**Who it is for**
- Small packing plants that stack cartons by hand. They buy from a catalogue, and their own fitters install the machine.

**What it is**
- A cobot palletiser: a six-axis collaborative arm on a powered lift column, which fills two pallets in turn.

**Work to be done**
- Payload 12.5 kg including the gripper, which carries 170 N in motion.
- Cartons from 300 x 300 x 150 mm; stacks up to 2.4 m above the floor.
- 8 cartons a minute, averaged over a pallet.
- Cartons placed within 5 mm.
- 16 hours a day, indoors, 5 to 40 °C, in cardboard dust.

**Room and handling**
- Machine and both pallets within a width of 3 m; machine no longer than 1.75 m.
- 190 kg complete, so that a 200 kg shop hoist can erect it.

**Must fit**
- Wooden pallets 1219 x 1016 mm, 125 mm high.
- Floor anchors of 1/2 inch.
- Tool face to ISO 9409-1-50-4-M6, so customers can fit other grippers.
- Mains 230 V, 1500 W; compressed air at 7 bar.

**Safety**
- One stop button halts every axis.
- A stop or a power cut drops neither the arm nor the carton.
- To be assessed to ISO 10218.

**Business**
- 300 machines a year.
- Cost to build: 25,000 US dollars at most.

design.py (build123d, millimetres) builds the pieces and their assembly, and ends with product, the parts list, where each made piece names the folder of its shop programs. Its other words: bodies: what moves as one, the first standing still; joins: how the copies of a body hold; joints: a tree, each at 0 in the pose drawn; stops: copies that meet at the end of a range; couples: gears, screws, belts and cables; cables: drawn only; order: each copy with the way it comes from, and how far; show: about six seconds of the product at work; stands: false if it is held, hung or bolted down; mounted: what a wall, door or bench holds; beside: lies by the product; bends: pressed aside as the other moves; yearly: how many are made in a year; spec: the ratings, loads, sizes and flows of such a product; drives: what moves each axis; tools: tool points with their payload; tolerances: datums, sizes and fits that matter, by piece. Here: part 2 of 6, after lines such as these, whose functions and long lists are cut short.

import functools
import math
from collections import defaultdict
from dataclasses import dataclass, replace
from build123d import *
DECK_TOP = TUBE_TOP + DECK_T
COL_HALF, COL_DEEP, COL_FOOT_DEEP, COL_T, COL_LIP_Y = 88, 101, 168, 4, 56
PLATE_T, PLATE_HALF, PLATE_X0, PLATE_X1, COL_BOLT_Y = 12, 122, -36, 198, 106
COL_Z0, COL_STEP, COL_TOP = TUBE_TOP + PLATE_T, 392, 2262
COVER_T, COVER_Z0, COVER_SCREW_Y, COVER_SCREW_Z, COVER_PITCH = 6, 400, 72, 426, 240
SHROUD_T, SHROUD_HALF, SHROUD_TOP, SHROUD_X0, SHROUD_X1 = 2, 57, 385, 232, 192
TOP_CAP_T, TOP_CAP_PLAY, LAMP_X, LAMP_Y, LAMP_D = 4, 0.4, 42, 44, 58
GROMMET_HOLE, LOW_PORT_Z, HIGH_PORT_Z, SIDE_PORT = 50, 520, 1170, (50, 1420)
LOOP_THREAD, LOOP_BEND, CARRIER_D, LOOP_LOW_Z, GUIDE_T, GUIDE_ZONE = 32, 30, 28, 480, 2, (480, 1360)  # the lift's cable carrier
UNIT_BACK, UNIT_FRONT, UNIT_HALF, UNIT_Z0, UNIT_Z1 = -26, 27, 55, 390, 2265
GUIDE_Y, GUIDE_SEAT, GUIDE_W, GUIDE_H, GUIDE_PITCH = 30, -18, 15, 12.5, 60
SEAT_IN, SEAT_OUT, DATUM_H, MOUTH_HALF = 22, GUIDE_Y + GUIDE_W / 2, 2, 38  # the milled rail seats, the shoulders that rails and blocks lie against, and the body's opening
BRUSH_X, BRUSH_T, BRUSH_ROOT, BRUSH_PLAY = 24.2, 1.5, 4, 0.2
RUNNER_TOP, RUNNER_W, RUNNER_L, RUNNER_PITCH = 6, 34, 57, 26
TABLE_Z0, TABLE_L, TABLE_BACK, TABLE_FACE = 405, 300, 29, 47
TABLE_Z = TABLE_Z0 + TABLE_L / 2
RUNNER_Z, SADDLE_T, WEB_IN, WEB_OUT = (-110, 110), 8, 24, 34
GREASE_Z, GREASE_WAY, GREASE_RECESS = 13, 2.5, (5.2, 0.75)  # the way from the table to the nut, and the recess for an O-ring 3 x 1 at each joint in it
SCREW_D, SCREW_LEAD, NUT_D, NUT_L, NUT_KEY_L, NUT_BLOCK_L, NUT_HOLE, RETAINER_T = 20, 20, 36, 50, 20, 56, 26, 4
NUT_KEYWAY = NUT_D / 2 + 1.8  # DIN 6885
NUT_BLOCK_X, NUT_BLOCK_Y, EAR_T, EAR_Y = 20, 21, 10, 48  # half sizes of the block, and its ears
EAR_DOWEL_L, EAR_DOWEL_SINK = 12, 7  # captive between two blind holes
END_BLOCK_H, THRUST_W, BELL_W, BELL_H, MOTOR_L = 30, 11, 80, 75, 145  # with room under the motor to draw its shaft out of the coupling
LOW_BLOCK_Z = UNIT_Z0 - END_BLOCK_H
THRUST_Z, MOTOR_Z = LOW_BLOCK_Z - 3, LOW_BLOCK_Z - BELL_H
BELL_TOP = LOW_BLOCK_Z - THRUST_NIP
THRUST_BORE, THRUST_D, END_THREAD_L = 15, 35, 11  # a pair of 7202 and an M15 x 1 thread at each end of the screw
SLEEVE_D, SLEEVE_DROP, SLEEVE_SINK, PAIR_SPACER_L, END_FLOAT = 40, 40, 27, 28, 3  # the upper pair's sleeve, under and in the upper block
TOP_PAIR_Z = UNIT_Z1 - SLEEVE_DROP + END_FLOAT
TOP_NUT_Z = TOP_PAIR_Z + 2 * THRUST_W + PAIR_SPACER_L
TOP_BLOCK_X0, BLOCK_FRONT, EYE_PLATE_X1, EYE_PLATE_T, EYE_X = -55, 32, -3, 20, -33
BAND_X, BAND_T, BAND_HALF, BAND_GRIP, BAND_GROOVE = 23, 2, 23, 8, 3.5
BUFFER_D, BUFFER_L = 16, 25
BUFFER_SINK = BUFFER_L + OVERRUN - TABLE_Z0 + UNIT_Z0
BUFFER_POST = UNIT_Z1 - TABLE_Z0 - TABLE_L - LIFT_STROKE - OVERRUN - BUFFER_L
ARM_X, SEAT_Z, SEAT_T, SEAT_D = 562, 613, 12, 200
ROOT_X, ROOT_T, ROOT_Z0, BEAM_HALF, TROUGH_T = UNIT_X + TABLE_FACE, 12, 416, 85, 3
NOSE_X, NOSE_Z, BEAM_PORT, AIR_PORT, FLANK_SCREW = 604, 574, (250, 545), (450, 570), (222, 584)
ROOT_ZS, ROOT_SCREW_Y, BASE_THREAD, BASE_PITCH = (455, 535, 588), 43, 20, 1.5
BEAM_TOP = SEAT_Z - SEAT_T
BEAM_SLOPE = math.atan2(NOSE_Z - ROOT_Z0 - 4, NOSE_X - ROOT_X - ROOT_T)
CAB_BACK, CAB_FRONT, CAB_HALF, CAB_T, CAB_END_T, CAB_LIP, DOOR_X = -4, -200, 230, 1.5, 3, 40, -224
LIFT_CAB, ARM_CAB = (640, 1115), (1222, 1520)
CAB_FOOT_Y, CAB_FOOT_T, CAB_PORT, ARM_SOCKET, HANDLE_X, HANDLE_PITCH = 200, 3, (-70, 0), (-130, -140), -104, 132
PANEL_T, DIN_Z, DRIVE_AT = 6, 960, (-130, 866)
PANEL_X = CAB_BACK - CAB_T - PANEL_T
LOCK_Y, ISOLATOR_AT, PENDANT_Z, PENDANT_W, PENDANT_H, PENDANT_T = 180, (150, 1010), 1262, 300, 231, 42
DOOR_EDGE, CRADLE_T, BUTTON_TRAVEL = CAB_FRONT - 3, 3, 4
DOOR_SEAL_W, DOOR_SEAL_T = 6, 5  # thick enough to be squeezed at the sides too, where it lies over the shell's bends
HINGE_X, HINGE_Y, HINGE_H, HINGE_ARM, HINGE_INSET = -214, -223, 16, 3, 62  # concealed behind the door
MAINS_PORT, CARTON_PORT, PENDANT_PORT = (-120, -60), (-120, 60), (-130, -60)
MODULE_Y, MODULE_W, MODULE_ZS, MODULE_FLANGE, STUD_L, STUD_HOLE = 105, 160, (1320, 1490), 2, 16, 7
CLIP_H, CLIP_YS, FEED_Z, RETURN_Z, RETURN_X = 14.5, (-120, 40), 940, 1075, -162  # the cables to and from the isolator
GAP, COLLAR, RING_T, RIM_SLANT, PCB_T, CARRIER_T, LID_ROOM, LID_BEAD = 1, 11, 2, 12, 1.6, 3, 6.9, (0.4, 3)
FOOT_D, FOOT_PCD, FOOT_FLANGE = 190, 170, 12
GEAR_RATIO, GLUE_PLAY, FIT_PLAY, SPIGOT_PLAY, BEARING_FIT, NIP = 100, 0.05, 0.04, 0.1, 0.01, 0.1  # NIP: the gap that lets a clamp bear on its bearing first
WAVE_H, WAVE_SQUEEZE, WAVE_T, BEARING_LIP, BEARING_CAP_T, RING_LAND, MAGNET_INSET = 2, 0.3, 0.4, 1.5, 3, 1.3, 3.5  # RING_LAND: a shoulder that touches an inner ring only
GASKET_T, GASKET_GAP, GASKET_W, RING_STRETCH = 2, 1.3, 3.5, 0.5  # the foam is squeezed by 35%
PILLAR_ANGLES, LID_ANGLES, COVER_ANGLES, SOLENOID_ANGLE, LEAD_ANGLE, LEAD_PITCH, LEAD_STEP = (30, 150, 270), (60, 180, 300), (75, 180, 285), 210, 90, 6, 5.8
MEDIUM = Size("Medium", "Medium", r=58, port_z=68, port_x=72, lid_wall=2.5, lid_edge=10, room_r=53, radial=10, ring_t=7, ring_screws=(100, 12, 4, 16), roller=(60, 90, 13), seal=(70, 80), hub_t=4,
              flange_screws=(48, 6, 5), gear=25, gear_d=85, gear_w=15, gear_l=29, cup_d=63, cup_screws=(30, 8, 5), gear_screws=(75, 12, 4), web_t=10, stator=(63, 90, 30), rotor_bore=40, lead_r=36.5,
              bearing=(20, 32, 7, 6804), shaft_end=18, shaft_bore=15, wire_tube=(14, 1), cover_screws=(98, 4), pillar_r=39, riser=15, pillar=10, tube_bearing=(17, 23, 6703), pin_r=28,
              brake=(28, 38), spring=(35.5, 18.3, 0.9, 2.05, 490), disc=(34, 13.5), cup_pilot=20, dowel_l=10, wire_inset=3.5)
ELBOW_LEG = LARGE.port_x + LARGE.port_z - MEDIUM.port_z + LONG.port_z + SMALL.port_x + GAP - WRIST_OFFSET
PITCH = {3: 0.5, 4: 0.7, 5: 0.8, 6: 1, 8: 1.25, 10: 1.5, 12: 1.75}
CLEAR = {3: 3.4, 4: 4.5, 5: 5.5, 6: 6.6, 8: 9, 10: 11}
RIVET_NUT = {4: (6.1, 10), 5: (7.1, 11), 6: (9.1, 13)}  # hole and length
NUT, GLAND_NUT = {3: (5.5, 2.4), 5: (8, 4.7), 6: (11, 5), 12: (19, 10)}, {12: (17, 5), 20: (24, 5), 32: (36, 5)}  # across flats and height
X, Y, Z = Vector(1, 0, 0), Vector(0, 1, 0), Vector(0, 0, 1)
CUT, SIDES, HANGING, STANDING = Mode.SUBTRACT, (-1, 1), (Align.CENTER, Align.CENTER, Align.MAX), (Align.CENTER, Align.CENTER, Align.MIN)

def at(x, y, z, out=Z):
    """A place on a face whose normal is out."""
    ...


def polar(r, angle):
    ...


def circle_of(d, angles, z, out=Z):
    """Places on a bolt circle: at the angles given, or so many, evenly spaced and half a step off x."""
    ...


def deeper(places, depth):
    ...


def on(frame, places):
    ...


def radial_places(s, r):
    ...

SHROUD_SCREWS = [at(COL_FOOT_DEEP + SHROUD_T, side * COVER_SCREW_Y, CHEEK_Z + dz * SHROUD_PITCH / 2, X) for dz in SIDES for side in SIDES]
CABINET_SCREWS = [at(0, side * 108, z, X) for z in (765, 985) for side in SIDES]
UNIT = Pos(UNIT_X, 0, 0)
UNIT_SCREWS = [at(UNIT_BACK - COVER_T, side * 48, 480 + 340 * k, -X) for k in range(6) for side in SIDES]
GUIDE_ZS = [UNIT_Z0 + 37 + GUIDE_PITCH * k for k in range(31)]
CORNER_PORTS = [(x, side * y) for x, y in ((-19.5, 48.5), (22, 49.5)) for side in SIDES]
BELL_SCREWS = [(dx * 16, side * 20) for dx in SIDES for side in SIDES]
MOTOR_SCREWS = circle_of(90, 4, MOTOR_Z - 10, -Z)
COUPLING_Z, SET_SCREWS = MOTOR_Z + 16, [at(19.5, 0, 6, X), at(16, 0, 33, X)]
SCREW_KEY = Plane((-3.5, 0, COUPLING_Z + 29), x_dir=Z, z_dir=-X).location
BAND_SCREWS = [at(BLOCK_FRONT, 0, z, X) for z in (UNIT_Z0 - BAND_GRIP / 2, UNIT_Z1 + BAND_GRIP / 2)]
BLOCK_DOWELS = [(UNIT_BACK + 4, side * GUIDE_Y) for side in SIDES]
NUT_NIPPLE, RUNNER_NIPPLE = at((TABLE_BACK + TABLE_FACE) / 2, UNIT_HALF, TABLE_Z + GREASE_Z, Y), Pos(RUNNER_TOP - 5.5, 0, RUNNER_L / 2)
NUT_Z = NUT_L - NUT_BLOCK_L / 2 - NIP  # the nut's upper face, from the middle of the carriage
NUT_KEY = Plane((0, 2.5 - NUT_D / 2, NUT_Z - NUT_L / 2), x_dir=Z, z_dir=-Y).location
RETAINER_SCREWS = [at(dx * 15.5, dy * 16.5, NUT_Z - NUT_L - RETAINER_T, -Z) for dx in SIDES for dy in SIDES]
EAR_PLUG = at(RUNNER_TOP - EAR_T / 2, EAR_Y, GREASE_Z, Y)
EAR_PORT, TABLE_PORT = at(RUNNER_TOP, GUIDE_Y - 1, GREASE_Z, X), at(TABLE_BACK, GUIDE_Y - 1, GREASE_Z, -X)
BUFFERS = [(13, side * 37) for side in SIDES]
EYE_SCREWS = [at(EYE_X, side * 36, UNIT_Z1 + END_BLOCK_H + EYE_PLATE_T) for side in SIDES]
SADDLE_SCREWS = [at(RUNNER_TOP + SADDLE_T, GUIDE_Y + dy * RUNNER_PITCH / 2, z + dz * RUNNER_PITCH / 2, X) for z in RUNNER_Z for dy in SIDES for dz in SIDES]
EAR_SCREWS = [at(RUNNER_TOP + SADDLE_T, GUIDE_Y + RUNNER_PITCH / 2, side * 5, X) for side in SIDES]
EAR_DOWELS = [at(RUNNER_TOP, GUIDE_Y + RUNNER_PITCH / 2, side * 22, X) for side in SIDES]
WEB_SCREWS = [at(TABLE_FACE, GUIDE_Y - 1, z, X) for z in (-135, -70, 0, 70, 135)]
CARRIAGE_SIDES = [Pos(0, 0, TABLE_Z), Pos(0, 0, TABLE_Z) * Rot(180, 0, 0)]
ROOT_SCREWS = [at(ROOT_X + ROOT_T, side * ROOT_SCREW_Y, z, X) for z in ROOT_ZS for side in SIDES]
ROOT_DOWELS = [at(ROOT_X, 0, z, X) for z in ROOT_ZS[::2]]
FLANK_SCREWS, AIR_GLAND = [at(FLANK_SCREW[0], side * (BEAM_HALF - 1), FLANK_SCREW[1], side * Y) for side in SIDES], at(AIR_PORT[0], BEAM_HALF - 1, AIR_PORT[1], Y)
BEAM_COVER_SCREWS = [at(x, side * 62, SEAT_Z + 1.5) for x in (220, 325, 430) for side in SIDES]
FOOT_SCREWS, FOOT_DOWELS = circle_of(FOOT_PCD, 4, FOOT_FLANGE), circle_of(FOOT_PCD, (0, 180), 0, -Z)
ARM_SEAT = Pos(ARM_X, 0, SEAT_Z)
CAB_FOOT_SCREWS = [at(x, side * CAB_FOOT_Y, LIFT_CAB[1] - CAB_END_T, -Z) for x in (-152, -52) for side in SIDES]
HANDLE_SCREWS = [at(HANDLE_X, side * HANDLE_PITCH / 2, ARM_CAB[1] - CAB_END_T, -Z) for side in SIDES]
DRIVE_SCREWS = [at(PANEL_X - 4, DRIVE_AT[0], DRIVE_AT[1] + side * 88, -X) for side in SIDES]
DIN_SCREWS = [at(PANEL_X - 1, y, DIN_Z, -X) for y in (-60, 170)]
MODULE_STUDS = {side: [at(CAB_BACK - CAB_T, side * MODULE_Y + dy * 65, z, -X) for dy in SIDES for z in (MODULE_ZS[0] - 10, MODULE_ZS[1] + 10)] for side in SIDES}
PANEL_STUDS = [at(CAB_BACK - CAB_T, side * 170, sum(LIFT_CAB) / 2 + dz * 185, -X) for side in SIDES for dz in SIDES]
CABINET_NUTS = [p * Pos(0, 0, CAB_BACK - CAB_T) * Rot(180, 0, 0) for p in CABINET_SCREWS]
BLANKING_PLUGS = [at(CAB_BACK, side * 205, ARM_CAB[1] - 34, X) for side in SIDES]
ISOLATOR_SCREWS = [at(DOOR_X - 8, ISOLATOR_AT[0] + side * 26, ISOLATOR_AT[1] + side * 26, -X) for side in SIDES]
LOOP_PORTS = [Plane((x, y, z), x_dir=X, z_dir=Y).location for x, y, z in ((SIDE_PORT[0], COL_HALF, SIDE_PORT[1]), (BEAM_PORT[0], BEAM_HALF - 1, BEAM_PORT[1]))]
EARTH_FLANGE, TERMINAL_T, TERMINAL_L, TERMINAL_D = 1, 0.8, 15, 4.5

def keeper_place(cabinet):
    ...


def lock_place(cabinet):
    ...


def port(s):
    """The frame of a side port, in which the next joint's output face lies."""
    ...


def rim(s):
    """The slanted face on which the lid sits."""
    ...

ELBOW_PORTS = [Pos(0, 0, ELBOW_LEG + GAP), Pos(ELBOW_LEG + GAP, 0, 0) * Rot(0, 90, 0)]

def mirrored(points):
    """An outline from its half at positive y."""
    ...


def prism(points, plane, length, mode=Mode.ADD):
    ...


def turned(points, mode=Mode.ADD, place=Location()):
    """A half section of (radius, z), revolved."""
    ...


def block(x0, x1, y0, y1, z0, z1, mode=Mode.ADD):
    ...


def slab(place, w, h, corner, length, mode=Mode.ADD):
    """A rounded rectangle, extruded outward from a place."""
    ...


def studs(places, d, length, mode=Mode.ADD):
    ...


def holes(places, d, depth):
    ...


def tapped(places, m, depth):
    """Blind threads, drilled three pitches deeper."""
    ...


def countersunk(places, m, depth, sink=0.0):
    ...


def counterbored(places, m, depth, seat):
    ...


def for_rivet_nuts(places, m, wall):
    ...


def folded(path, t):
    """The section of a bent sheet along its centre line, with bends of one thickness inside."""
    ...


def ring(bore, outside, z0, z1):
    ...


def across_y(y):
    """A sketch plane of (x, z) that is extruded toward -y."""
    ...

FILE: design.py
def make_shroud():
    """A hat section with a sloping front, over the motor's plugs and the cables."""
    y, root, low = SHROUD_HALF - SHROUD_T / 2, COL_FOOT_DEEP + 2 * SHROUD_T, DECK_TOP + 1
    slope = Plane((SHROUD_X0, 0, low), x_dir=Y, z_dir=(SHROUD_X1 - SHROUD_X0, 0, SHROUD_TOP - low))
    with BuildPart() as shroud:
        prism(folded([(-y, 90), (-y, SHROUD_T / 2), (y, SHROUD_T / 2), (y, 90)], SHROUD_T), slope.offset(-20), SHROUD_TOP)
        prism([(root, COL_Z0 + 1), (PLATE_X1 + 2, COL_Z0 + 1), (PLATE_X1 + 2, low), (SHROUD_X0 + 9, low), (SHROUD_X0 + 9, SHROUD_TOP), (root, SHROUD_TOP)], across_y(COL_HALF), 2 * COL_HALF, Mode.INTERSECT)
        for side in SIDES:
            prism(folded([(root + 1, side * y), (root - 1.5 * SHROUD_T, side * y), (root - 1.5 * SHROUD_T, side * (COL_HALF - 6))], SHROUD_T), Plane.XY.offset(COL_Z0 + 1), SHROUD_TOP - COL_Z0 - 1)
        holes(SHROUD_SCREWS, CLEAR[5], SHROUD_T)
    return shroud.part


def make_lamp_base():
    with BuildPart() as lamp:
        turned([(0, -12), (10, -12), (10, 0), (LAMP_D / 2 - 6, 0), (LAMP_D / 2, 20, 20), (LAMP_D / 2, 38), (0, 38)])
    return lamp.part


def make_lamp_dome():
    with BuildPart() as dome:
        turned([(0, 38), (LAMP_D / 2, 38), (LAMP_D / 2 - 1, 82, 9), (0, 82)])
    return dome.part


def make_nut(m, sizes=NUT):
    flats, high = sizes[m]
    with BuildPart() as nut:
        with BuildSketch():
            RegularPolygon(flats / 2, 6, major_radius=False)
            Circle(m / 2, mode=CUT)
        extrude(amount=high)
    return nut.part


def make_rivet_nut(m):  # the bulge that its tool raises behind the wall is left off
    hole, length = RIVET_NUT[m]
    with BuildPart() as nut:
        ring(m, hole, -length, 0)
    return nut.part


def make_earth_stud():
    with BuildPart() as stud:
        turned([(0, 0), (5, 0), (5, EARTH_FLANGE), (2.5, EARTH_FLANGE), (2.5, 12, -0.5), (0, 12)])
    return stud.part


def make_weld_stud():
    with BuildPart() as stud:
        turned([(0, 0), (3.25, 0), (3.25, 0.8), (2.5, 0.8), (2.5, STUD_L, -0.5), (0, STUD_L)])
    return stud.part


def make_flange_nut():
    with BuildPart() as nut:
        with BuildSketch():
            RegularPolygon(4, 6, major_radius=False)
        extrude(amount=5)
        turned([(0, 0), (5.9, 0), (5.9, 1), (3.9, 1.8), (0, 1.8)])
        holes([at(0, 0, 5)], 5, 5)
    return nut.part


def make_ring_terminal():
    with BuildPart() as terminal:
        studs([Location()], 9.5, TERMINAL_T)
        block(0, TERMINAL_L - 6, -1.5, 1.5, 0, TERMINAL_T)
        studs([at(TERMINAL_L, 0, TERMINAL_D / 2 + 0.1, -X)], TERMINAL_D, 7)
        holes([at(0, 0, TERMINAL_T)], 5.3, TERMINAL_T)
    return terminal.part


def make_gland(m, ways):
    """Grips each cable in a hole of its size."""
    with BuildPart() as gland:
        turned([(0, -10), (m / 2, -10), (m / 2, 0), (m / 2 + 3, 0), (m / 2 + 3, 10, 3), (0, 10)])
        for x, d in ways:
            holes([at(x, 0, 10)], d, 20)
    return gland.part


def make_cable_clip(d):
    """Grips a cable that runs along y."""
    with BuildPart() as clip:
        slab(Location(), 24, 18, 2, 2)
        block(-2, 2, -4, 4, 0, CLIP_H)
        studs([at(0, -4, CLIP_H, Y)], d + 4, 8)
        holes([at(0, 4, CLIP_H, Y)], d, 8)
    return clip.part


def make_edge_grommet(w, h, corner, wall):
    with BuildPart() as grommet:
        slab(Location(), w + 4, h + 4, corner + 2, 1)
        slab(Location(), w, h, corner, -wall)
        slab(Pos(0, 0, -wall), w + 1.2, h + 1.2, corner + 0.6, -1)
        slab(Pos(0, 0, 1), w - 3, h - 3, corner - 1.5, -wall - 2, CUT)
    return grommet.part


def make_entry_plate(place, ways):
    """Snaps into a 50 mm hole and shuts it; each cable has a tight hole of its own."""
    r = GROMMET_HOLE / 2
    with BuildPart() as plate:
        turned([(0, 4), (r + 4, 4, 1.5), (r + 4, 0), (r, 0), (r, -CAB_END_T), (r + 1.2, -CAB_END_T), (r, -CAB_END_T - 2.5), (0, -CAB_END_T - 2.5)], place=place)
        for x, y, d in ways:
            holes([at(x, y, place.position.Z + 10)], d, 20)
    return plate.part


def make_grommet(hole, wall):
    r = hole / 2
    with BuildPart() as grommet:
        turned([(r - 5, 2.5, 1), (r + 4, 2.5, 1.5), (r + 4, 0), (r, 0), (r, -wall), (r + 1.2, -wall), (r, -wall - 2.5), (r - 5, -wall - 2.5, 1)])
    return grommet.part


# Linear unit: two rails and a ball screw in an extruded channel

def make_linear_body():
    """Both rail seats and their shoulders are milled in one set-up; dowels locate the end blocks."""
    back, front, wall, shoulder = UNIT_BACK, UNIT_FRONT, UNIT_HALF - 6, GUIDE_SEAT + DATUM_H
    groove = [(BRUSH_X + BRUSH_T, MOUTH_HALF), (BRUSH_X + BRUSH_T, MOUTH_HALF + BRUSH_ROOT), (BRUSH_X, MOUTH_HALF + BRUSH_ROOT), (BRUSH_X, MOUTH_HALF)]
    with BuildPart() as body:
        prism(mirrored([(back, UNIT_HALF, 1.5), (front, UNIT_HALF, 2), (front, MOUTH_HALF, 0.5), *groove, (front - 5, MOUTH_HALF, 0.5), (front - 5, 43, 1), (17.5, 44.5, 1), (17.5, wall, 1), (-14.5, wall, 1),
                        (-14.5, 42, 1), (shoulder, 41, 1), (shoulder, SEAT_OUT), (GUIDE_SEAT, SEAT_OUT), (GUIDE_SEAT, SEAT_IN), (back + 5, SEAT_IN - 0.5, 0.5)]), Plane.XY.offset(UNIT_Z0), UNIT_Z1 - UNIT_Z0)
        holes([at(GUIDE_SEAT, side * GUIDE_Y, z, X) for z in GUIDE_ZS for side in SIDES], 4, GUIDE_SEAT - back)
        tapped(deeper(UNIT_SCREWS, COVER_T), 6, 10)
        tapped(body_ends(CORNER_PORTS), 5, 12)
        holes(body_ends(BLOCK_DOWELS), 4, 8)
    return body.part


def body_ends(points):
    return [at(x, y, z, out) for z, out in ((UNIT_Z0, -Z), (UNIT_Z1, Z)) for x, y in points]


def make_brush_strip():
    """Shuts the slot beside the cover strip against dust and fingers. The saddle bar sweeps its bristles aside."""
    tips = BAND_HALF + BRUSH_PLAY
    with BuildPart() as strip:
        block(-BRUSH_T / 2, BRUSH_T / 2, tips, MOUTH_HALF + BRUSH_ROOT, UNIT_Z0, UNIT_Z1)
        block(-BRUSH_T, BRUSH_T, tips, WEB_OUT + BRUSH_PLAY, TABLE_Z0 - 1, TABLE_Z0 + TABLE_L + 1, CUT)
    return strip.part


def make_nut_nipple():
    with BuildPart() as nipple:
        with BuildSketch():
            RegularPolygon(3.5, 6, major_radius=False)
        extrude(amount=3)
        turned([(0, -5), (3, -5, -0.5), (3, 3), (2.2, 5), (3.25, 7.5, 1), (2, 10.5), (0, 10.5)])
    return nipple.part


def make_runner_nipple():
    """Reaches past the end of the saddle bar, and looks at the brush, through which a needle nozzle finds it."""
    with BuildPart() as nipple:
        turned([(0, -4), (2, -4), (2, 0), (3, 0), (3, 19, -0.5), (0, 19)])
        turned([(0, 0), (1.6, 0), (1.6, 3.4), (2.2, 4), (1.4, 5.2), (0, 5.2)], place=at(0, 0, 15.5, X))
    return nipple.part


def guide_section(play):
    half, top = GUIDE_W / 2 + play, GUIDE_SEAT + GUIDE_H + play
    return mirrored([(GUIDE_SEAT, half), (top - 7, half), (top - 5, half - 1.5), (top - 3, half), (top, half)])


def make_guide_rail():
    with BuildPart() as rail:
        prism(guide_section(0), Plane.XY.offset(UNIT_Z0 + 2), UNIT_Z1 - UNIT_Z0 - 4)
        counterbored([at(GUIDE_SEAT + GUIDE_H, 0, z, X) for z in GUIDE_ZS], 4, GUIDE_H, 4.5)
    return rail.part


def runner_holes():
    return [at(RUNNER_TOP, dy * RUNNER_PITCH / 2, dz * RUNNER_PITCH / 2, X) for dy in SIDES for dz in SIDES]


def make_runner_block():
    with BuildPart() as runner:
        block(GUIDE_SEAT + 4.5, RUNNER_TOP, -RUNNER_W / 2, RUNNER_W / 2, -RUNNER_L / 2, RUNNER_L / 2)
        prism(guide_section(0.05), Plane.XY.offset(-RUNNER_L), 2 * RUNNER_L, CUT)
        holes(runner_holes(), 4, 7)
        holes([RUNNER_NIPPLE], 4, 6)
    return runner.part

def make_saddle_bar():
    """A tee that joins two runner blocks and the nut block to the table, past the cover strip. Its seat, its shoulder and the top of its web are milled.
    The dowels set the shoulders 26 apart and the nut midway, within 0.03, and carry the lift: 680 N each at the drive's peak."""
    top, inner, outer, lip = RUNNER_TOP + SADDLE_T, GUIDE_Y - RUNNER_W / 2, GUIDE_Y + RUNNER_W / 2, RUNNER_TOP - DATUM_H
    with BuildPart() as bar:
        prism([(RUNNER_TOP, inner), (lip, inner), (lip, inner - DATUM_H, 0.5), (top, inner - DATUM_H, 0.5), (top, WEB_IN, 1), (TABLE_BACK, WEB_IN), (TABLE_BACK, WEB_OUT), (top, WEB_OUT, 1), (top, outer, 0.5), (RUNNER_TOP, outer)],
              Plane.XY.offset(-TABLE_L / 2), TABLE_L)
        slab(Plane((lip, 12, 0), x_dir=Y, z_dir=X).location, 20, 144, 5, top - lip, CUT)
        holes(SADDLE_SCREWS + EAR_SCREWS, CLEAR[4], SADDLE_T)
        holes([p * Rot(180, 0, 0) for p in EAR_DOWELS], 4 + FIT_PLAY, EAR_DOWEL_L - EAR_DOWEL_SINK + 0.5)
        holes(deeper([EAR_PORT], RUNNER_TOP - TABLE_BACK), GREASE_WAY, TABLE_BACK - RUNNER_TOP)
        tapped(deeper(WEB_SCREWS, TABLE_FACE - TABLE_BACK), 5, 12)
    return bar.part


def on_both_ears(places):
    return places + on(Rot(180, 0, 0), places)


def make_nut_block():
    """The carriage's weight lies on the shoulder over the nut, a key takes the nut's torque, and the retainer holds it from below."""
    low = -NUT_BLOCK_L / 2
    with BuildPart() as nut_block:
        block(-NUT_BLOCK_X, NUT_BLOCK_X, -NUT_BLOCK_Y, NUT_BLOCK_Y, low, -low)
        block(RUNNER_TOP - EAR_T, RUNNER_TOP, -EAR_Y, EAR_Y, low, -low)
        turned([(0, low), (NUT_D / 2 + 0.5, low), ((NUT_D + FIT_PLAY / 2) / 2, low + 0.5), ((NUT_D + FIT_PLAY / 2) / 2, NUT_Z), (NUT_HOLE / 2, NUT_Z), (NUT_HOLE / 2, -low), (0, -low)], CUT)
        block(-2, 2, -NUT_KEYWAY, 0, low, -low, CUT)
        holes(on_both_ears(deeper(EAR_SCREWS, SADDLE_T)), 4, EAR_T)
        holes(on_both_ears(EAR_DOWELS), 4, EAR_DOWEL_SINK)
        tapped(deeper(RETAINER_SCREWS, RETAINER_T + NIP), 4, 10)
        holes([EAR_PLUG], 4, 8)
        holes([EAR_PLUG], 4 - PITCH[4], EAR_Y - NUT_D / 2 + 1)
        holes([EAR_PORT], GREASE_WAY, EAR_T / 2)
        holes([EAR_PORT], *GREASE_RECESS)
    return nut_block.part


def make_nut_retainer():
    with BuildPart() as retainer:
        slab(Pos(0, 0, NUT_Z - NUT_L), 2 * NUT_BLOCK_X, 2 * NUT_BLOCK_Y, 2, -RETAINER_T)
        holes([at(0, 0, NUT_Z - NUT_L)], NUT_HOLE, RETAINER_T)
        holes(RETAINER_SCREWS, CLEAR[4], RETAINER_T)
    return retainer.part


def make_table():
    """The nut is greased through it, from a nipple in its side that is free at any lift."""
    with BuildPart() as table:
        slab(Plane((TABLE_BACK, 0, TABLE_Z), x_dir=Y, z_dir=X).location, 2 * UNIT_HALF, TABLE_L, 2, TABLE_FACE - TABLE_BACK)
        counterbored([p for side in CARRIAGE_SIDES for p in on(side, WEB_SCREWS)], 5, TABLE_FACE - TABLE_BACK, 8)
        holes(on(UNIT.inverse(), deeper(ROOT_SCREWS, ROOT_T)), 8, TABLE_FACE - TABLE_BACK)
        holes(on(UNIT.inverse(), ROOT_DOWELS), 8, 10)
        tapped([at(TABLE_FACE, side * 12, TABLE_Z + z, X) for z in (85, 138) for side in SIDES], 5, 10)
        holes([NUT_NIPPLE], 6, 7)
        reach = UNIT_HALF - TABLE_PORT.position.Y + 2
        turned([(0, 0), (2.5, 0), (2.5, -reach), (0, -reach - 1.5)], CUT, NUT_NIPPLE)
        holes([CARRIAGE_SIDES[0] * TABLE_PORT], GREASE_WAY, NUT_NIPPLE.position.X - TABLE_BACK)
        holes([CARRIAGE_SIDES[0] * TABLE_PORT], *GREASE_RECESS)
    return table.part


def band_groove(z):
    with BuildSketch(Plane.XY.offset(z)) as groove:
        with Locations((BAND_X + BAND_GROOVE / 2, 0)):
            SlotCenterToCenter(2 * BAND_HALF, BAND_GROOVE, rotation=90)
    return groove.sketch


def make_lower_block():
    """Each buffer stands in a pocket, into which a runner block's nipple dips as well."""
    with BuildPart() as end:
        slab(Pos((UNIT_BACK + BLOCK_FRONT) / 2, 0, LOW_BLOCK_Z), BLOCK_FRONT - UNIT_BACK, 2 * UNIT_HALF, 2, END_BLOCK_H)
        holes([at(0, 0, LOW_BLOCK_Z, -Z)], THRUST_D, THRUST_Z + 2 * THRUST_W - LOW_BLOCK_Z)
        holes([at(0, 0, UNIT_Z0)], 29, END_BLOCK_H)
        holes([at(x, y, UNIT_Z0) for x, y in CORNER_PORTS], CLEAR[5], END_BLOCK_H)
        counterbored([at(x, y, UNIT_Z0) for x, y in BELL_SCREWS], 5, END_BLOCK_H, 10)
        with BuildSketch(Plane.XY.offset(UNIT_Z0)):
            for x, y in BUFFERS:
                buffer, nipple = Vector(x, y), Vector(RUNNER_NIPPLE.position.X, math.copysign(GUIDE_Y, y))
                SlotCenterPoint((buffer + nipple) / 2, buffer, BUFFER_D + 4)
        extrude(amount=-BUFFER_SINK, mode=CUT)
        tapped([at(x, y, UNIT_Z0 - BUFFER_SINK) for x, y in BUFFERS], 4, 9)
        holes([at(x, y, UNIT_Z0) for x, y in BLOCK_DOWELS], 4 + FIT_PLAY, 9)
        extrude(band_groove(UNIT_Z0), -BAND_GRIP, mode=CUT)
        holes(BAND_SCREWS[:1], 4, BLOCK_FRONT - BAND_X - 1)
    return end.part


def make_upper_block():
    top = UNIT_Z1 + END_BLOCK_H
    with BuildPart() as end:
        slab(Pos((TOP_BLOCK_X0 + BLOCK_FRONT) / 2, 0, UNIT_Z1), BLOCK_FRONT - TOP_BLOCK_X0, 2 * UNIT_HALF + 2, 2, END_BLOCK_H)
        holes([at(0, 0, UNIT_Z1, -Z)], SLEEVE_D + FIT_PLAY, SLEEVE_SINK)
        counterbored([at(x, y, top) for x, y in CORNER_PORTS], 5, END_BLOCK_H, 10)
        tapped([at(x, y, UNIT_Z1, -Z) for x, y in BUFFERS], 4, 9)
        tapped(deeper(EYE_SCREWS, EYE_PLATE_T), 8, 17)
        holes([at(x, y, UNIT_Z1, -Z) for x, y in BLOCK_DOWELS], 4 + FIT_PLAY, 9)
        extrude(band_groove(UNIT_Z1), BAND_GRIP, mode=CUT)
        holes(BAND_SCREWS[1:], 4, BLOCK_FRONT - BAND_X - 1)
    return end.part


def make_bearing_sleeve():
    """Holds the screw's upper end square, against whirling. The outer rings slide in it as the aluminium body grows with heat.
    It is bonded into the upper block with retaining compound, which leaves its bore true; its shoulder keeps it captive over the bearings."""
    low, high, shoulder, seat, r = -SLEEVE_DROP, SLEEVE_SINK, TOP_NUT_Z + END_FLOAT - UNIT_Z1, (THRUST_D + BEARING_FIT) / 2, SLEEVE_D / 2
    with BuildPart() as sleeve:
        turned([(seat, low, -0.8), (r, low, -0.3), (r, high, -0.8), (seat - 3, high, -0.3), (seat - 3, shoulder), (seat, shoulder)])
    return sleeve.part


def make_pair_spacer(outer, stock=0.0):
    """The two are ground to one length together, so the upper bearings keep their preload."""
    bore, outside = (THRUST_D - 6, THRUST_D - 2 * SPIGOT_PLAY) if outer else (THRUST_BORE + SPIGOT_PLAY, SCREW_D)
    with BuildPart() as spacer:
        ring(bore, outside, -stock, PAIR_SPACER_L + stock)
    return spacer.part


def make_eye_plate():
    z = UNIT_Z1 + END_BLOCK_H
    with BuildPart() as plate:
        slab(Pos((TOP_BLOCK_X0 + EYE_PLATE_X1) / 2, 0, z), EYE_PLATE_X1 - TOP_BLOCK_X0, 2 * UNIT_HALF, 2, EYE_PLATE_T)
        countersunk(EYE_SCREWS, 8, EYE_PLATE_T)
        holes([at(EYE_X, 0, z + EYE_PLATE_T)], 10, EYE_PLATE_T)
    return plate.part


def make_coupling_housing():
    """Takes the motor's 70 pilot and its four M6 on a 90 circle, and clamps the thrust bearings."""
    with BuildPart() as bell:
        slab(Pos(0, 0, MOTOR_Z), BELL_W, BELL_W, 5, BELL_TOP - MOTOR_Z)
        holes([at(0, 0, MOTOR_Z, -Z)], 70 + FIT_PLAY, 4)
        holes([at(0, 0, MOTOR_Z, -Z)], 44, 57)
        holes([at(0, 0, BELL_TOP)], THRUST_D, BELL_TOP - THRUST_Z)
        holes([at(0, 0, BELL_TOP)], 30, BELL_H)
        tapped([at(x, y, BELL_TOP) for x, y in BELL_SCREWS], 5, 12)
        tapped(deeper(MOTOR_SCREWS, 10), 6, 12)
        holes([at(BELL_W / 2, 0, COUPLING_Z + p.position.Z, X) for p in SET_SCREWS], 9, 22)
    return bell.part


def make_cover_strip():
    """Drawn taut, and clamped in each end block by a set screw."""
    with BuildPart() as strip:
        block(BAND_X, BAND_X + BAND_T, -BAND_HALF, BAND_HALF, UNIT_Z0 - BAND_GRIP, UNIT_Z1 + BAND_GRIP - 1)
    return strip.part


def make_ball_screw():
    shoulder, journal, low, high = THRUST_Z + 2 * THRUST_W, THRUST_BORE / 2, THRUST_Z - END_THREAD_L, TOP_NUT_Z + END_THREAD_L
    with BuildPart() as screw:
        turned([(0, MOTOR_Z + 37), (6, MOTOR_Z + 37, -0.5), (6, low), (journal, low, -0.5), (journal, shoulder), (SCREW_D / 2, shoulder), (SCREW_D / 2, TOP_PAIR_Z), (journal, TOP_PAIR_Z),
                (journal, high, -0.5), (0, high)])
        slab(SCREW_KEY, 12, 4, 1.9, 4, CUT)
    return screw.part


def make_key(length):
    with BuildPart() as key:
        slab(Location(), length, 4, 1.9, 4)
    return key.part


def make_ball_nut():
    """A cylindrical nut; its grease hole lies opposite the keyway."""
    bore, low = SCREW_D / 2 + 0.05, NUT_Z - NUT_L
    with BuildPart() as nut:
        turned([(bore, low), (NUT_D / 2, low, -0.5), (NUT_D / 2, NUT_Z, -0.5), (bore, NUT_Z)])
        slab(NUT_KEY, NUT_KEY_L, 4, 1.9, 4, CUT)
        holes([at(0, NUT_D / 2, GREASE_Z, Y)], 4.5, NUT_D / 2)
    return nut.part


def make_bellows_coupling():
    folds = [p for k in range(3) for p in ((16, 13 + 5 * k), (19, 15.5 + 5 * k))]
    with BuildPart() as coupling:
        turned([(9.5, 0), (20, 0, -0.5), (20, 12), *folds, (16, 28), (20, 28), (20, 38, -0.5), (6, 38), (6, 20), (9.5, 20)])
        holes([at(20, 0, p.position.Z, X) for p in SET_SCREWS], 5, 16)
        block(-12.3, 0, -3.01, 3.01, 0, 20, CUT)
        block(-7.8, 0, -2.01, 2.01, 20, 38, CUT)
    return coupling.part


def make_lift_motor():
    with BuildPart() as motor:
        slab(Pos(0, 0, MOTOR_Z - 10), BELL_W, BELL_W, 5, 10)
        prism(mirrored([(-40, 40, -25), (40, 40, -25)]), Plane.XY.offset(MOTOR_Z - MOTOR_L), MOTOR_L - 10)
        studs([Pos(0, 0, MOTOR_Z)], 70, 3)
        for side in SIDES:
            studs([at(38, side * 13, MOTOR_Z - MOTOR_L + 22, X)], 20, 18)
            studs([at(56, side * 13, MOTOR_Z - MOTOR_L + 11)], 22, 62)
        holes([at(0, 0, MOTOR_Z + 3)], 19.1, 33)
        holes(MOTOR_SCREWS, CLEAR[6], 10)
    return motor.part


def make_lift_motor_shaft():
    with BuildPart() as shaft:
        turned([(0, MOTOR_Z - 29.9), (9.5, MOTOR_Z - 29.9), (9.5, MOTOR_Z + 35, -0.5), (0, MOTOR_Z + 35)])
        slab(Plane((-6, 0, COUPLING_Z + 8), x_dir=Z, z_dir=-X).location, 20, 6, 2.9, 6)
    return shaft.part


def make_buffer():
    """At 300 mm/s a pair stops the carriage in 4.2 mm, or in 9.5 with the drive pushing at its peak; the saddle bars reach the lower block after 10."""
    with BuildPart() as buffer:
        turned([(0, -8), (2, -8), (2, 0), (BUFFER_D / 2, 0), (BUFFER_D / 2, BUFFER_L, 1), (0, BUFFER_L)])
    return buffer.part


def make_buffer_post():
    with BuildPart() as post:
        turned([(0, -8), (2, -8), (2, 0), (BUFFER_D / 2, 0), (BUFFER_D / 2, BUFFER_POST), (2, BUFFER_POST), (2, BUFFER_POST - 9), (0, BUFFER_POST - 9)])
    return post.part


# Cantilever: a welded tapering box

def make_root_plate():
    with BuildPart() as plate:
        slab(Plane((ROOT_X, 0, (ROOT_Z0 + BEAM_TOP) / 2), x_dir=Y, z_dir=X).location, 2 * BEAM_HALF, BEAM_TOP - ROOT_Z0, 2, ROOT_T)
        holes(ROOT_SCREWS, CLEAR[8], ROOT_T)
        holes(deeper(ROOT_DOWELS, -ROOT_T), 8 + FIT_PLAY, ROOT_T)
    return plate.part


def make_seat_plate():
    """The arm's seat: four M8 and two 8 mm dowels on a 170 circle."""
    with BuildPart() as plate:
        with BuildSketch(Plane.XY.offset(BEAM_TOP)):
            with Locations(((ROOT_X + ARM_X) / 2, 0)):
                RectangleRounded(ARM_X - ROOT_X, 2 * BEAM_HALF + 4, 3)
            with Locations((ARM_X, 0)):
                Circle(SEAT_D / 2)
            with Locations((325, 0)):
                RectangleRounded(220, 96, 12, mode=CUT)
        extrude(amount=SEAT_T)
        holes(on(ARM_SEAT, deeper(FOOT_SCREWS, FOOT_FLANGE) + circle_of(FOOT_PCD, (0, 180), 0)), 8, SEAT_T)
        holes(deeper(BEAM_COVER_SCREWS, 1.5), 5, SEAT_T)
        holes([ARM_SEAT], BASE_THREAD, SEAT_T)
    return plate.part


def make_beam_half(side):  # the brake cannot fold so deep a trough in one piece
    """A flank and half the floor; the two are welded along the keel."""
    y, x0, bend = side * (BEAM_HALF - TROUGH_T / 2 - 1), ROOT_X + ROOT_T, 2 * TROUGH_T
    along, up = Vector(math.cos(BEAM_SLOPE), 0, math.sin(BEAM_SLOPE)), Vector(-math.sin(BEAM_SLOPE), 0, math.cos(BEAM_SLOPE))
    start = Vector(x0 - up.X * bend, 0, ROOT_Z0 + 4)
    length = (NOSE_X - start.X) / along.X
    a, b = start + up * bend, start + up * bend + along * length
    with BuildPart() as half:
        prism(folded([(0, TROUGH_T / 2), (y, TROUGH_T / 2), (y, bend + 1)], TROUGH_T), Plane(start + along * 0.4, x_dir=Y, z_dir=along), length - 0.4)
        prism([(a.X, a.Z), (b.X, b.Z), (NOSE_X, b.Z + 6), (NOSE_X, BEAM_TOP), (x0, BEAM_TOP)], across_y(y + TROUGH_T / 2), TROUGH_T)
        for z in ROOT_ZS[:2]:  # in line with the root screws, for a straight driver
            slab(Plane(start + along * ((z - start.Z) / along.Z) + Y * side * ROOT_SCREW_Y - up, x_dir=along, z_dir=up).location, 76, 22, 10, TROUGH_T + 2, CUT)
        for_rivet_nuts([FLANK_SCREWS[side > 0]], 5, TROUGH_T)
        if side > 0:
            holes(LOOP_PORTS[1:], LOOP_THREAD + 0.5, TROUGH_T)
            holes([AIR_GLAND], 12.5, TROUGH_T)
    return half.part


def make_nose_plate():
    with BuildPart() as plate:
        block(NOSE_X, NOSE_X + TROUGH_T, 1 - BEAM_HALF, BEAM_HALF - 1, NOSE_Z, BEAM_TOP)
        holes([at(NOSE_X + TROUGH_T, side * ROOT_SCREW_Y, ROOT_ZS[2], X) for side in SIDES], 15, TROUGH_T)  # for the upper root screws
    return plate.part


def make_beam_cover():
    with BuildPart() as cover:
        slab(Pos(323, 0, SEAT_Z), 274, 2 * BEAM_HALF - 4, 4, 1.5)
        holes(BEAM_COVER_SCREWS, CLEAR[5], 1.5)
    return cover.part


# Cabinets

def make_cabinet_shell(cabinet, vent):
    back, front, y = CAB_BACK - CAB_T / 2, CAB_FRONT + CAB_T / 2, CAB_HALF - CAB_T / 2
    with BuildPart() as shell:
        prism(folded(mirrored([(front, CAB_HALF - CAB_LIP), (front, y), (back, y)]), CAB_T), Plane.XY.offset(cabinet[0] + CAB_END_T), cabinet[1] - cabinet[0] - 2 * CAB_END_T)
        slab(Plane((vent[0], CAB_HALF, vent[1]), x_dir=X, z_dir=-Y).location, vent[2] - 18, vent[2] - 18, 2, 2 * CAB_HALF, CUT)
        if cabinet == LIFT_CAB:
            holes(deeper(CABINET_SCREWS, -CAB_BACK), CLEAR[6], CAB_T)
        else:
            holes(BLANKING_PLUGS, 20, CAB_T)
    return shell.part


def make_cabinet_end(z, openings):
    with BuildPart() as end:
        slab(Pos((CAB_BACK + CAB_FRONT) / 2, 0, z), CAB_BACK - CAB_FRONT, 2 * CAB_HALF, 2 * CAB_T, CAB_END_T)
        for x, y, d in openings:
            holes([at(x, y, z + CAB_END_T)], d, CAB_END_T)
    return end.part


def make_lift_cabinet_floor():
    return make_cabinet_end(LIFT_CAB[0], [(*CAB_PORT, GROMMET_HOLE), (*MAINS_PORT, 20.5), (*CARTON_PORT, 12.5)])


def make_lift_cabinet_roof():
    return make_cabinet_end(LIFT_CAB[1] - CAB_END_T, [(*CAB_PORT, GROMMET_HOLE)] + [(p.position.X, p.position.Y, CLEAR[6]) for p in CAB_FOOT_SCREWS])


def make_arm_cabinet_floor():
    return make_cabinet_end(ARM_CAB[0], [(*CAB_PORT, GROMMET_HOLE), (*ARM_SOCKET, 20.5), (*PENDANT_PORT, 20.5)])


def make_arm_cabinet_roof():
    return make_cabinet_end(ARM_CAB[1] - CAB_END_T, [(p.position.X, p.position.Y, CLEAR[6]) for p in HANDLE_SCREWS])


def make_cabinet_door(cabinet):
    face, edge, y, corner = DOOR_X + CAB_T / 2, DOOR_EDGE, CAB_HALF - CAB_T / 2, 2 * CAB_T + 0.5
    low, high = cabinet[0] + CAB_T / 2, cabinet[1] - CAB_T / 2
    with BuildPart() as door:
        prism(folded(mirrored([(edge, y), (face, y)]), CAB_T), Plane.XY.offset(cabinet[0] + corner), cabinet[1] - cabinet[0] - 2 * corner)
        prism(folded([(edge, low), (face, low), (face, high), (edge, high)], CAB_T), across_y(CAB_HALF - corner), 2 * (CAB_HALF - corner))
        for side in SIDES:  # the side flanges reach over the ends of the others, and shut the corners
            block(DOOR_X + corner, edge, side * (CAB_HALF - CAB_T), side * CAB_HALF, *cabinet)
            for z0, z1 in ((cabinet[0], cabinet[0] + CAB_T), (cabinet[1] - CAB_T, cabinet[1])):
                block(DOOR_X + corner, edge, 0, side * (CAB_HALF - CAB_T - 0.5), z0, z1)
        holes([lock_place(cabinet)], 20.5, CAB_T)
        for_rivet_nuts([keeper_place(cabinet)], 5, CAB_T)
        if cabinet == LIFT_CAB:
            holes([at(DOOR_X, *ISOLATOR_AT, -X)], 42, CAB_T)
            holes(deeper(ISOLATOR_SCREWS, 8), CLEAR[3], CAB_T)
    return door.part


def make_door_seal(cabinet):
    """Runs round the cabinet's front, where the door's flanges bear on it."""
    front, high = Plane((CAB_FRONT, 0, sum(cabinet) / 2), x_dir=Y, z_dir=-X).location, cabinet[1] - cabinet[0]
    with BuildPart() as seal:
        slab(front, 2 * CAB_HALF, high, 0, DOOR_SEAL_T)
        slab(front, 2 * (CAB_HALF - DOOR_SEAL_W), high - 2 * DOOR_SEAL_W, 0, DOOR_SEAL_T, CUT)
    return seal.part


def make_cabinet_foot():
    low, high = LIFT_CAB[1] + CAB_FOOT_T / 2, ARM_CAB[0] - CAB_FOOT_T / 2
    with BuildPart() as foot:
        prism(folded([(-158, high), (-186, high), (-202, low), (-2, low), (-18, high), (-46, high)], CAB_FOOT_T), across_y(20), 40)
        for_rivet_nuts([at(p.position.X, 0, LIFT_CAB[1], -Z) for p in CAB_FOOT_SCREWS[::2]], 6, CAB_FOOT_T)
    return foot.part


def make_pendant_cradle():
    back, front, floor = DOOR_X - CRADLE_T / 2, DOOR_X - 1.5 * CRADLE_T - 1 - PENDANT_T, PENDANT_Z - CRADLE_T / 2
    with BuildPart() as cradle:
        prism(folded([(back, PENDANT_Z + 40), (back, floor), (front, floor), (front, PENDANT_Z + 22)], CRADLE_T), across_y(70), 140)
    return cradle.part


def make_mounting_panel():
    with BuildPart() as panel:
        slab(Plane((PANEL_X, 0, sum(LIFT_CAB) / 2), x_dir=Y, z_dir=X).location, 370, 400, 6, PANEL_T)
        holes(deeper(CABINET_NUTS, -PANEL_T), 20, PANEL_T)
        holes(deeper(PANEL_STUDS, -PANEL_T), STUD_HOLE, PANEL_T)
        holes(deeper(DRIVE_SCREWS, 4) + deeper(DIN_SCREWS, 1), 4, PANEL_T)
    return panel.part


def make_filter_grille(size):
    """Snaps into a square opening; z points out of the cabinet."""
    half = size / 2 - 9.1
    with BuildPart() as grille:
        slab(Location(), size, size, 3, 6)
        slab(Pos(0, size / 2 - 2, 6), 18, 4, 1, 3)
        slab(Pos(0, 0, -7), 2 * half, 2 * half, 2, 7)
        slab(Pos(0, 0, -7), 2 * half - 6, 2 * half - 6, 1, 8, CUT)
        for side in SIDES:
            prism([(side * half, -CAB_T), (side * (half + 0.6), -CAB_T), (side * half, -6)], across_y(10), 20)
        for k in range(slats := int(2 * half // 11)):
            y = (k - (slats - 1) / 2) * 11
            prism([(y - 4.5, 6), (y + 2.5, 6), (y + 4.5, 0), (y + 1, 0)], Plane.YZ.offset(3 - half), 2 * half - 6, CUT)
    return grille.part


def make_cabinet_fan():
    """Behind its grille."""
    with BuildPart() as fan:
        slab(Pos(0, 0, -22), 120, 120, 5, 15)
        holes([at(0, 0, -7)], 114, 15)
        studs([Pos(0, 0, -22)], 42, 14)
        for turn in (45, 135):
            slab(Pos(0, 0, -22) * Rot(0, 0, turn), 118, 5, 1, 2)
    return fan.part


def make_blanking_plug():
    with BuildPart() as plug:
        turned([(0, -4), (9.6, -4), (10.5, -CAB_T), (10, -CAB_T), (10, 0), (13, 0), (13, 3, 2), (0, 3)])
    return plug.part


def make_hinge_pin():
    """The half that is welded on the cabinet's lip."""
    arm, lip = HINGE_ARM, CAB_FRONT - HINGE_X
    with BuildPart() as half:
        prism([(-arm, -arm, 2.9), (arm, -arm, 2.9), (arm, 16, 1), (lip, 16), (lip, 26), (-arm, 26, 3)], Plane.XY, -HINGE_H)
        turned([(0, 0), (2.5, 0), (2.5, HINGE_H - 3, -0.8), (0, HINGE_H - 3)])
    return half.part


def make_hinge_socket():
    """The half that is welded in the door."""
    door = DOOR_X + CAB_T - HINGE_X
    with BuildPart() as half:
        prism([(door, -3), (-4, -4.5), (4.5, -4.5, 4.4), (4.5, 4.5, 4.4), (-4, 4.5), (door, 12)], Plane.XY, HINGE_H)
        holes([at(0, 0, 0, -Z)], 5.3, HINGE_H - 2)
    return half.part


CAM_Z = DOOR_X - CAB_FRONT - CAB_T
CAM_RAMP = DOOR_EDGE - CAB_FRONT + DOOR_SEAL_T + 0.5  # deeper than the seal is squeezed


def make_lock_housing():
    with BuildPart() as housing:
        turned([(4.05, -18), (10, -18), (10, 0), (13, 0), (13, 5, -2), (7.1, 5), (7.1, -2), (4.05, -2)])
    return housing.part


def make_lock_spindle():
    with BuildPart() as spindle:
        turned([(0, CAM_Z), (4, CAM_Z), (4, -2), (7, -2), (7, 0), (3, 0), (3, 4), (0, 4)])
        slab(Pos(0, 0, CAM_Z), 5.6, 5.6, 0.3, -2.9)
        holes([at(0, 0, CAM_Z - 2.9, -Z)], 4, 8)
    return spindle.part


def make_lock_cam():
    """Turns behind the cabinet's lip; its ramps draw the door onto the seal."""
    with BuildPart() as cam:
        slab(Pos(10, 0, CAM_Z), 36, 16, 7, -3)
        for side in SIDES:
            prism([(side * 3, CAM_Z), (side * 8, CAM_Z), (side * 8, CAM_Z - CAM_RAMP)], Plane.YZ.offset(6), 22, CUT)
        slab(Pos(0, 0, CAM_Z), 5.7, 5.7, 0.3, -3, CUT)
    return cam.part


def make_door_buffer():
    with BuildPart() as buffer:
        turned([(0, 0), (8, 0), (6, CAB_FRONT - DOOR_X - CAB_T + 0.3, 2), (0, CAB_FRONT - DOOR_X - CAB_T + 0.3)])
    return buffer.part


def make_handle():
    half = HANDLE_PITCH / 2
    with BuildPart() as handle:
        prism([(-half - 14, 0), (-half - 2, 46, 16), (half + 2, 46, 16), (half + 14, 0), (half - 12, 0), (half - 16, 32, 10), (16 - half, 32, 10), (12 - half, 0)], Plane.YZ.offset(-11), 22)
        holes([at(0, side * half, 0, -Z) for side in SIDES], 6, 12)
    return handle.part

def make_isolator():
    with BuildPart() as isolator:
        slab(Plane((DOOR_X, *ISOLATOR_AT), x_dir=Y, z_dir=-X).location, 68, 68, 4, 8)
        studs([at(DOOR_X, *ISOLATOR_AT, X)], 41, 56)
        holes(ISOLATOR_SCREWS, CLEAR[3], 8)
        holes([at(DOOR_X - 8, *ISOLATOR_AT, -X)], 8.1, 20)
    return isolator.part


def make_isolator_knob():
    with BuildPart() as knob:
        turned([(0, -19), (4, -19), (4, 0), (27, 0), (26, 12, 2), (0, 12)])
        slab(Pos(0, 0, 12), 12, 48, 5, 14)
    return knob.part


STOP_BUTTON, POWER_BUTTON = Pos(-22, 206, PENDANT_T), Pos(22, 206, PENDANT_T)


def make_pendant():
    """In the door's frame: x across, y up, z toward the operator."""
    half = PENDANT_W / 2
    with BuildPart() as pendant:
        prism([(-half, 0, 18), (half, 0, 18), (half, PENDANT_H - 24, 18), (0, PENDANT_H + 4, 300), (-half, PENDANT_H - 24, 18)], Plane.XY, PENDANT_T)
        fillet(pendant.edges().group_by(Axis.Z)[-1] + pendant.edges().group_by(Axis.Z)[0], 5)
        slab(Pos(0, 104, PENDANT_T - 2), 250, 160, 3, 2, CUT)
        holes([STOP_BUTTON], 20.1, 18 + BUTTON_TRAVEL)
        turned([(0, 0), (8, 0), (8, 1.5, 1), (0, 1.5)], place=POWER_BUTTON)
    return pendant.part


def make_pendant_screen():
    with BuildPart() as screen:
        slab(Pos(0, 104, PENDANT_T - 2), 250, 160, 3, 1.5)
    return screen.part


def make_stop_button():
    with BuildPart() as button:
        turned([(0, -18), (10, -18), (10, 8), (16, 8), (16, 20, 4), (0, 20)])
    return button.part


def make_arm_socket():
    with BuildPart() as socket:
        turned([(0, 12), (10, 12), (10, 0), (16, 0), (16, -36, 3), (0, -36)])
        studs([at(0, 0, -22, X)], 24, 52)
    return socket.part


def make_top_hat_rail():
    """EN 60715, 35 x 7.5."""
    half = [(0, 13.5), (-6.5, 13.5), (-6.5, 17.5), (-7.5, 17.5), (-7.5, 12.5), (-1, 12.5)]
    with BuildPart() as rail:
        prism([(PANEL_X + x, DIN_Z + z) for x, z in mirrored(half)], across_y(180), 250)
        holes(DIN_SCREWS, CLEAR[4], 1)
    return rail.part


def make_rail_module(width, height, deep):
    """A unit that clips on the top-hat rail, with a step along its lower front edge."""
    with BuildPart() as module:
        prism([(-4, -height / 2), (16 - deep, -height / 2), (16 - deep, 14 - height / 2), (-deep, 14 - height / 2, 2), (-deep, height / 2, 3), (-4, height / 2)], across_y(width / 2), width)
        prism(mirrored([(-4, 17), (-6.5, 17), (-6.5, 17.5), (-7.5, 17.5)]), across_y(width / 2), width, CUT)
    return module.part


def make_servo_drive():
    y, z = DRIVE_AT
    with BuildPart() as drive:
        block(PANEL_X - 4, PANEL_X, y - 30, y + 30, z - 96, z + 96)
        block(PANEL_X - 140, PANEL_X, y - 30, y + 30, z - 78, z + 78)
        for k in range(3):
            block(PANEL_X - 130, PANEL_X - 12, y - 26 + 6 * k, y - 23 + 6 * k, z - 78, z + 78, CUT)
        holes(DRIVE_SCREWS, CLEAR[4], 4)
    return drive.part


def make_control_module(side, deep):
    wall, (low, high), y0, y1 = CAB_BACK - CAB_T, MODULE_ZS, side * MODULE_Y - MODULE_W / 2, side * MODULE_Y + MODULE_W / 2
    with BuildPart() as module:
        block(wall - deep, wall, y0, y1, low, high)
        block(wall - MODULE_FLANGE, wall, y0, y1, low - 18, high + 18)
        holes(deeper(MODULE_STUDS[side], -MODULE_FLANGE), STUD_HOLE, MODULE_FLANGE)
    return module.part


# Arm: six joint modules of three sizes, joined by spigots and radial screws

def teardrop(s, z, inset=0.0):
    """The plan of a lid: the barrel, drawn out toward the side port."""
    r, nose = s.r - inset, 0.6 * s.r - inset
    centre = s.tip - 0.6 * s.r
    angle = math.degrees(math.acos((r - nose) / centre))
    a, b = Vector(*polar(r, angle)), Vector(*polar(nose, angle)) + X * centre
    with BuildSketch(Plane.XY.offset(z)) as plan:
        with BuildLine():
            ThreePointArc(a, (-r, 0), (a.X, -a.Y))
            Line((a.X, -a.Y), (b.X, -b.Y))
            ThreePointArc((b.X, -b.Y), (centre + nose, 0), b)
            Line(b, a)
        make_face()
    return plan.sketch


def neck(s, end):
    """The side port out to x = end, lofted into the barrel through a saddle-shaped blend."""
    def point(stage, turn):
        cos, sin = polar(1, turn)
        y, z, reach = (s.r - 1) * cos, s.port_z + (s.r - 1) * sin, 0.42 * s.r * cos * cos
        bearing = math.asin(y / s.r)
        crease = Vector(s.r * math.cos(bearing), y, z)
        foot = Vector(*polar(s.r - 1.2, math.degrees(bearing + 1.2 * (7 + reach) * cos * math.cos(bearing) / s.r)), z + (7 + reach) * sin)
        if not 0 <= stage <= 1:
            return Vector(end, y, z) if stage < 0 else Vector(-s.r / 4, 0.8 * foot.Y, foot.Z)
        return (crease + X * (s.tip - s.r + reach)) * (1 - stage) ** 2 + crease * (2 * stage * (1 - stage)) + foot * stage ** 2

    wires = [Wire([Edge.make_spline([point(stage, 90 + 11.25 * k) for k in range(32)], periodic=True, parameters=list(range(33)))]) for stage in (-1, 0, 0.25, 0.5, 0.75, 1, 2)]
    skins = [Shell.make_loft(wires[:2], True), Shell.make_loft(wires[1:6]), Shell.make_loft(wires[5:], True)]
    return Solid(Shell([face for skin in skins for face in skin.faces()] + [Face(wires[0]), Face(wires[-1])]))


def housing_skin(s, stock=0.0):
    """The outside of a housing; with stock, as it is cast."""
    blend = neck(s, s.port_x + stock + 2)
    with BuildPart() as skin:
        with Locations((0, 0, -stock)):
            Cylinder(s.r, s.port_z + stock, rotation=(0, 0, 180), align=STANDING)
        extrude(teardrop(s, s.port_z), s.r + 20, dir=Z)
        add(blend)
        split(bisect_by=rim(s).offset(stock), keep=Keep.BOTTOM)
    return skin.part


def housing_bore(s):
    """From the output face up: bearing ring, output bearing, gear, web with the front rotor bearing and its wave spring, stator, and the room under the lid."""
    roller, gear, ball, stator, ball_z = s.roller[1] / 2, s.gear_d / 2, s.bearing[1] / 2, (s.stator[1] + GLUE_PLAY) / 2, s.front_z - WAVE_H
    return [(s.r - 2, 0), (s.r - 2, s.ring_t + NIP), (roller, s.ring_t + NIP, -0.5), (roller, s.roller_top), (gear + 0.5, s.roller_top), (gear + 0.5, s.gear_top - 5), (gear + FIT_PLAY / 2, s.gear_top - 4), (gear + FIT_PLAY / 2, s.gear_top),
            (ball - BEARING_LIP, s.gear_top), (ball - BEARING_LIP, ball_z), (ball, ball_z), (ball, s.web_top, -0.5), (stator - 2, s.web_top), (stator - 2, s.stator_z), (stator, s.stator_z), (stator, s.ledge, -0.5), (s.room_r, s.ledge), (s.room_r, s.top)]


def port_pocket(s):
    """The cored room behind the socket. It opens into the room under the lid, for the cables."""
    with BuildPart() as pocket:
        studs([at(0.5 * s.r, 0, s.port_z, X)], 2 * s.pocket_r, s.r)
        holes([at(0, 0, s.ledge)], s.stator[1] + 10, s.ledge)
        studs([Location()], 2 * s.r - 4, s.ring_screws[3] + 8, CUT)  # leaves metal over the bearing ring's screws
    return pocket.part


def socket(s, frame):
    """The collar under a flat ring, the bore for a spigot, and the countersunk radial holes."""
    end, step, collar = -GAP, -GAP - COLLAR, s.collar_r
    turned([(0, end - 10), (s.socket_r, end - 10), (s.socket_r, end - 0.5), (s.socket_r + 0.5, end), (collar, end), (collar, step), (s.r + 6, step), (s.r + 6, 12), (0, 12)], CUT, frame)
    countersunk(on(frame, radial_places(s, collar)), 4, collar - s.socket_r + 1, sink=0.1)


def make_housing(s):
    skin, pocket = housing_skin(s), port_pocket(s)
    with BuildPart() as housing:
        add(skin)
        turned([(0, 0), *housing_bore(s), (0, s.top)], CUT)
        add(pocket, mode=CUT)
        socket(s, port(s))
        tapped(circle_of(*s.ring_screws[:2], s.ring_t + NIP, -Z), s.ring_screws[2], s.ring_screws[3] - s.ring_t + 1.5)
        holes(circle_of(*s.gear_screws[:2], s.gear_top, -Z), s.gear_screws[2], s.web_t)
        tapped(circle_of(s.cover_screws[0], COVER_ANGLES, s.ledge), s.cover_screws[1], 7)
    return housing.part


def elbow_body(r, leg):
    """Two legs, along z and x, round a ball."""
    mitre = Plane((0, 0, 0), x_dir=Y, z_dir=(-1, 0, 1))
    with BuildPart() as body:
        with BuildSketch(Plane.YZ):
            with BuildLine():
                Polyline((0, -r), (0, leg), (r, leg), (r, 0))
                RadiusArc((r, 0), (0, -r), r)
            make_face()
        revolve(axis=Axis.Z)
        split(bisect_by=mitre)
        mirror(about=mitre)
    return body.part


def elbow_room():
    """Wider than the ports, for a wall of 5."""
    return elbow_body(MEDIUM.pocket_r, ELBOW_LEG) + elbow_body(MEDIUM.r - 6, ELBOW_LEG - 15)


def make_elbow():
    skin, room = elbow_body(MEDIUM.r - 1, ELBOW_LEG), elbow_room()
    with BuildPart() as elbow:
        add(skin)
        add(room, mode=CUT)
        for frame in ELBOW_PORTS:
            socket(MEDIUM, frame)
    return elbow.part


def lid_body(s, inset):
    low = s.rim_z - s.r / 4 - 2
    with BuildPart() as body:
        extrude(teardrop(s, low, inset - 0.3), s.top - inset - low, dir=Z, taper=1.5)
        fillet(body.edges().group_by(Axis.Z)[-1], s.lid_edge - inset)
    return body.part


def lid_skin(s):
    """With a bead along its rim."""
    proud, high = LID_BEAD
    bead, body = lid_body(s, -proud), lid_body(s, 0)
    with BuildPart() as skin:
        add(bead)
        split(bisect_by=rim(s).offset(GASKET_GAP + high), keep=Keep.BOTTOM)
        add(body)
    return skin.part


def lid_bosses(s):
    with BuildPart() as bosses:
        with Locations(*circle_of(2 * s.pillar_r, LID_ANGLES, s.top - LID_ROOM)):
            Cone(3.4, 3.6, LID_ROOM - 4.5, align=STANDING)
        with Locations(*circle_of(2 * s.pillar_r, LID_ANGLES, s.top - 4.5)):
            Cone(4.6, 4.7, 3.5, align=STANDING)
    return bosses.part


def lid_wells(s):
    with BuildPart() as wells:
        for place in circle_of(2 * s.pillar_r, LID_ANGLES, s.top):
            turned([(0, 1), (3.25, 1), (3.15, -3), (1.85, -3), (1.7, -LID_ROOM), (0, -LID_ROOM)], place=place)
    return wells.part


def make_lid(s):
    skin, room, bosses, wells = lid_skin(s), lid_body(s, s.lid_wall), lid_bosses(s), lid_wells(s)
    with BuildPart() as lid:
        add(skin)
        add(room, mode=CUT)
        split(bisect_by=rim(s).offset(GASKET_GAP))
        add(bosses)
        add(wells, mode=CUT)
    return lid.part


def rim_outline(s, inset):
    """The teardrop as the slanted rim cuts it."""
    centre, stretch = s.tip - 0.6 * s.r, 1 / math.cos(math.radians(RIM_SLANT))
    angle = math.degrees(math.acos(0.4 * s.r / centre))
    barrel = [polar(s.r - inset, angle + (180 - angle) * k / 4) for k in range(9)]
    nose = [Vector(*polar(0.6 * s.r - inset, angle * k)) + X * centre for k in (-1, 0, 1)]
    barrel, nose = [(x * stretch, y) for x, y in barrel], [(p.X * stretch, p.Y) for p in nose]
    with BuildSketch() as plan:
        with BuildLine():
            for k in range(0, 8, 2):
                ThreePointArc(*barrel[k:k + 3])
            Line(barrel[-1], nose[0])
            ThreePointArc(*nose)
            Line(nose[-1], barrel[0])
        make_face()
    return plan.sketch


def make_lid_gasket(s):
    outside, inside = rim_outline(s, 0.2), rim_outline(s, 0.2 + s.gasket_w)
    with BuildPart() as gasket:
        extrude(outside, GASKET_T, dir=Z)
        extrude(inside, GASKET_T, dir=Z, mode=CUT)
    return gasket.part


def make_bearing_ring(s):
    """Clamps the output bearing's outer ring and carries the shaft seal. Each screw clamps it with 1.5 kN; the base joint's tilt asks 0.8, and 1.4 when the brake slips."""
    with BuildPart() as clamp:
        turned([(s.seal[1] / 2, 0, -0.4), (s.r - 2.1, 0), (s.r - 2.1, s.ring_t, -0.4), (s.seal[1] / 2, s.ring_t)])
        countersunk(circle_of(*s.ring_screws[:2], 0, -Z), s.ring_screws[2], s.ring_t)
    return clamp.part
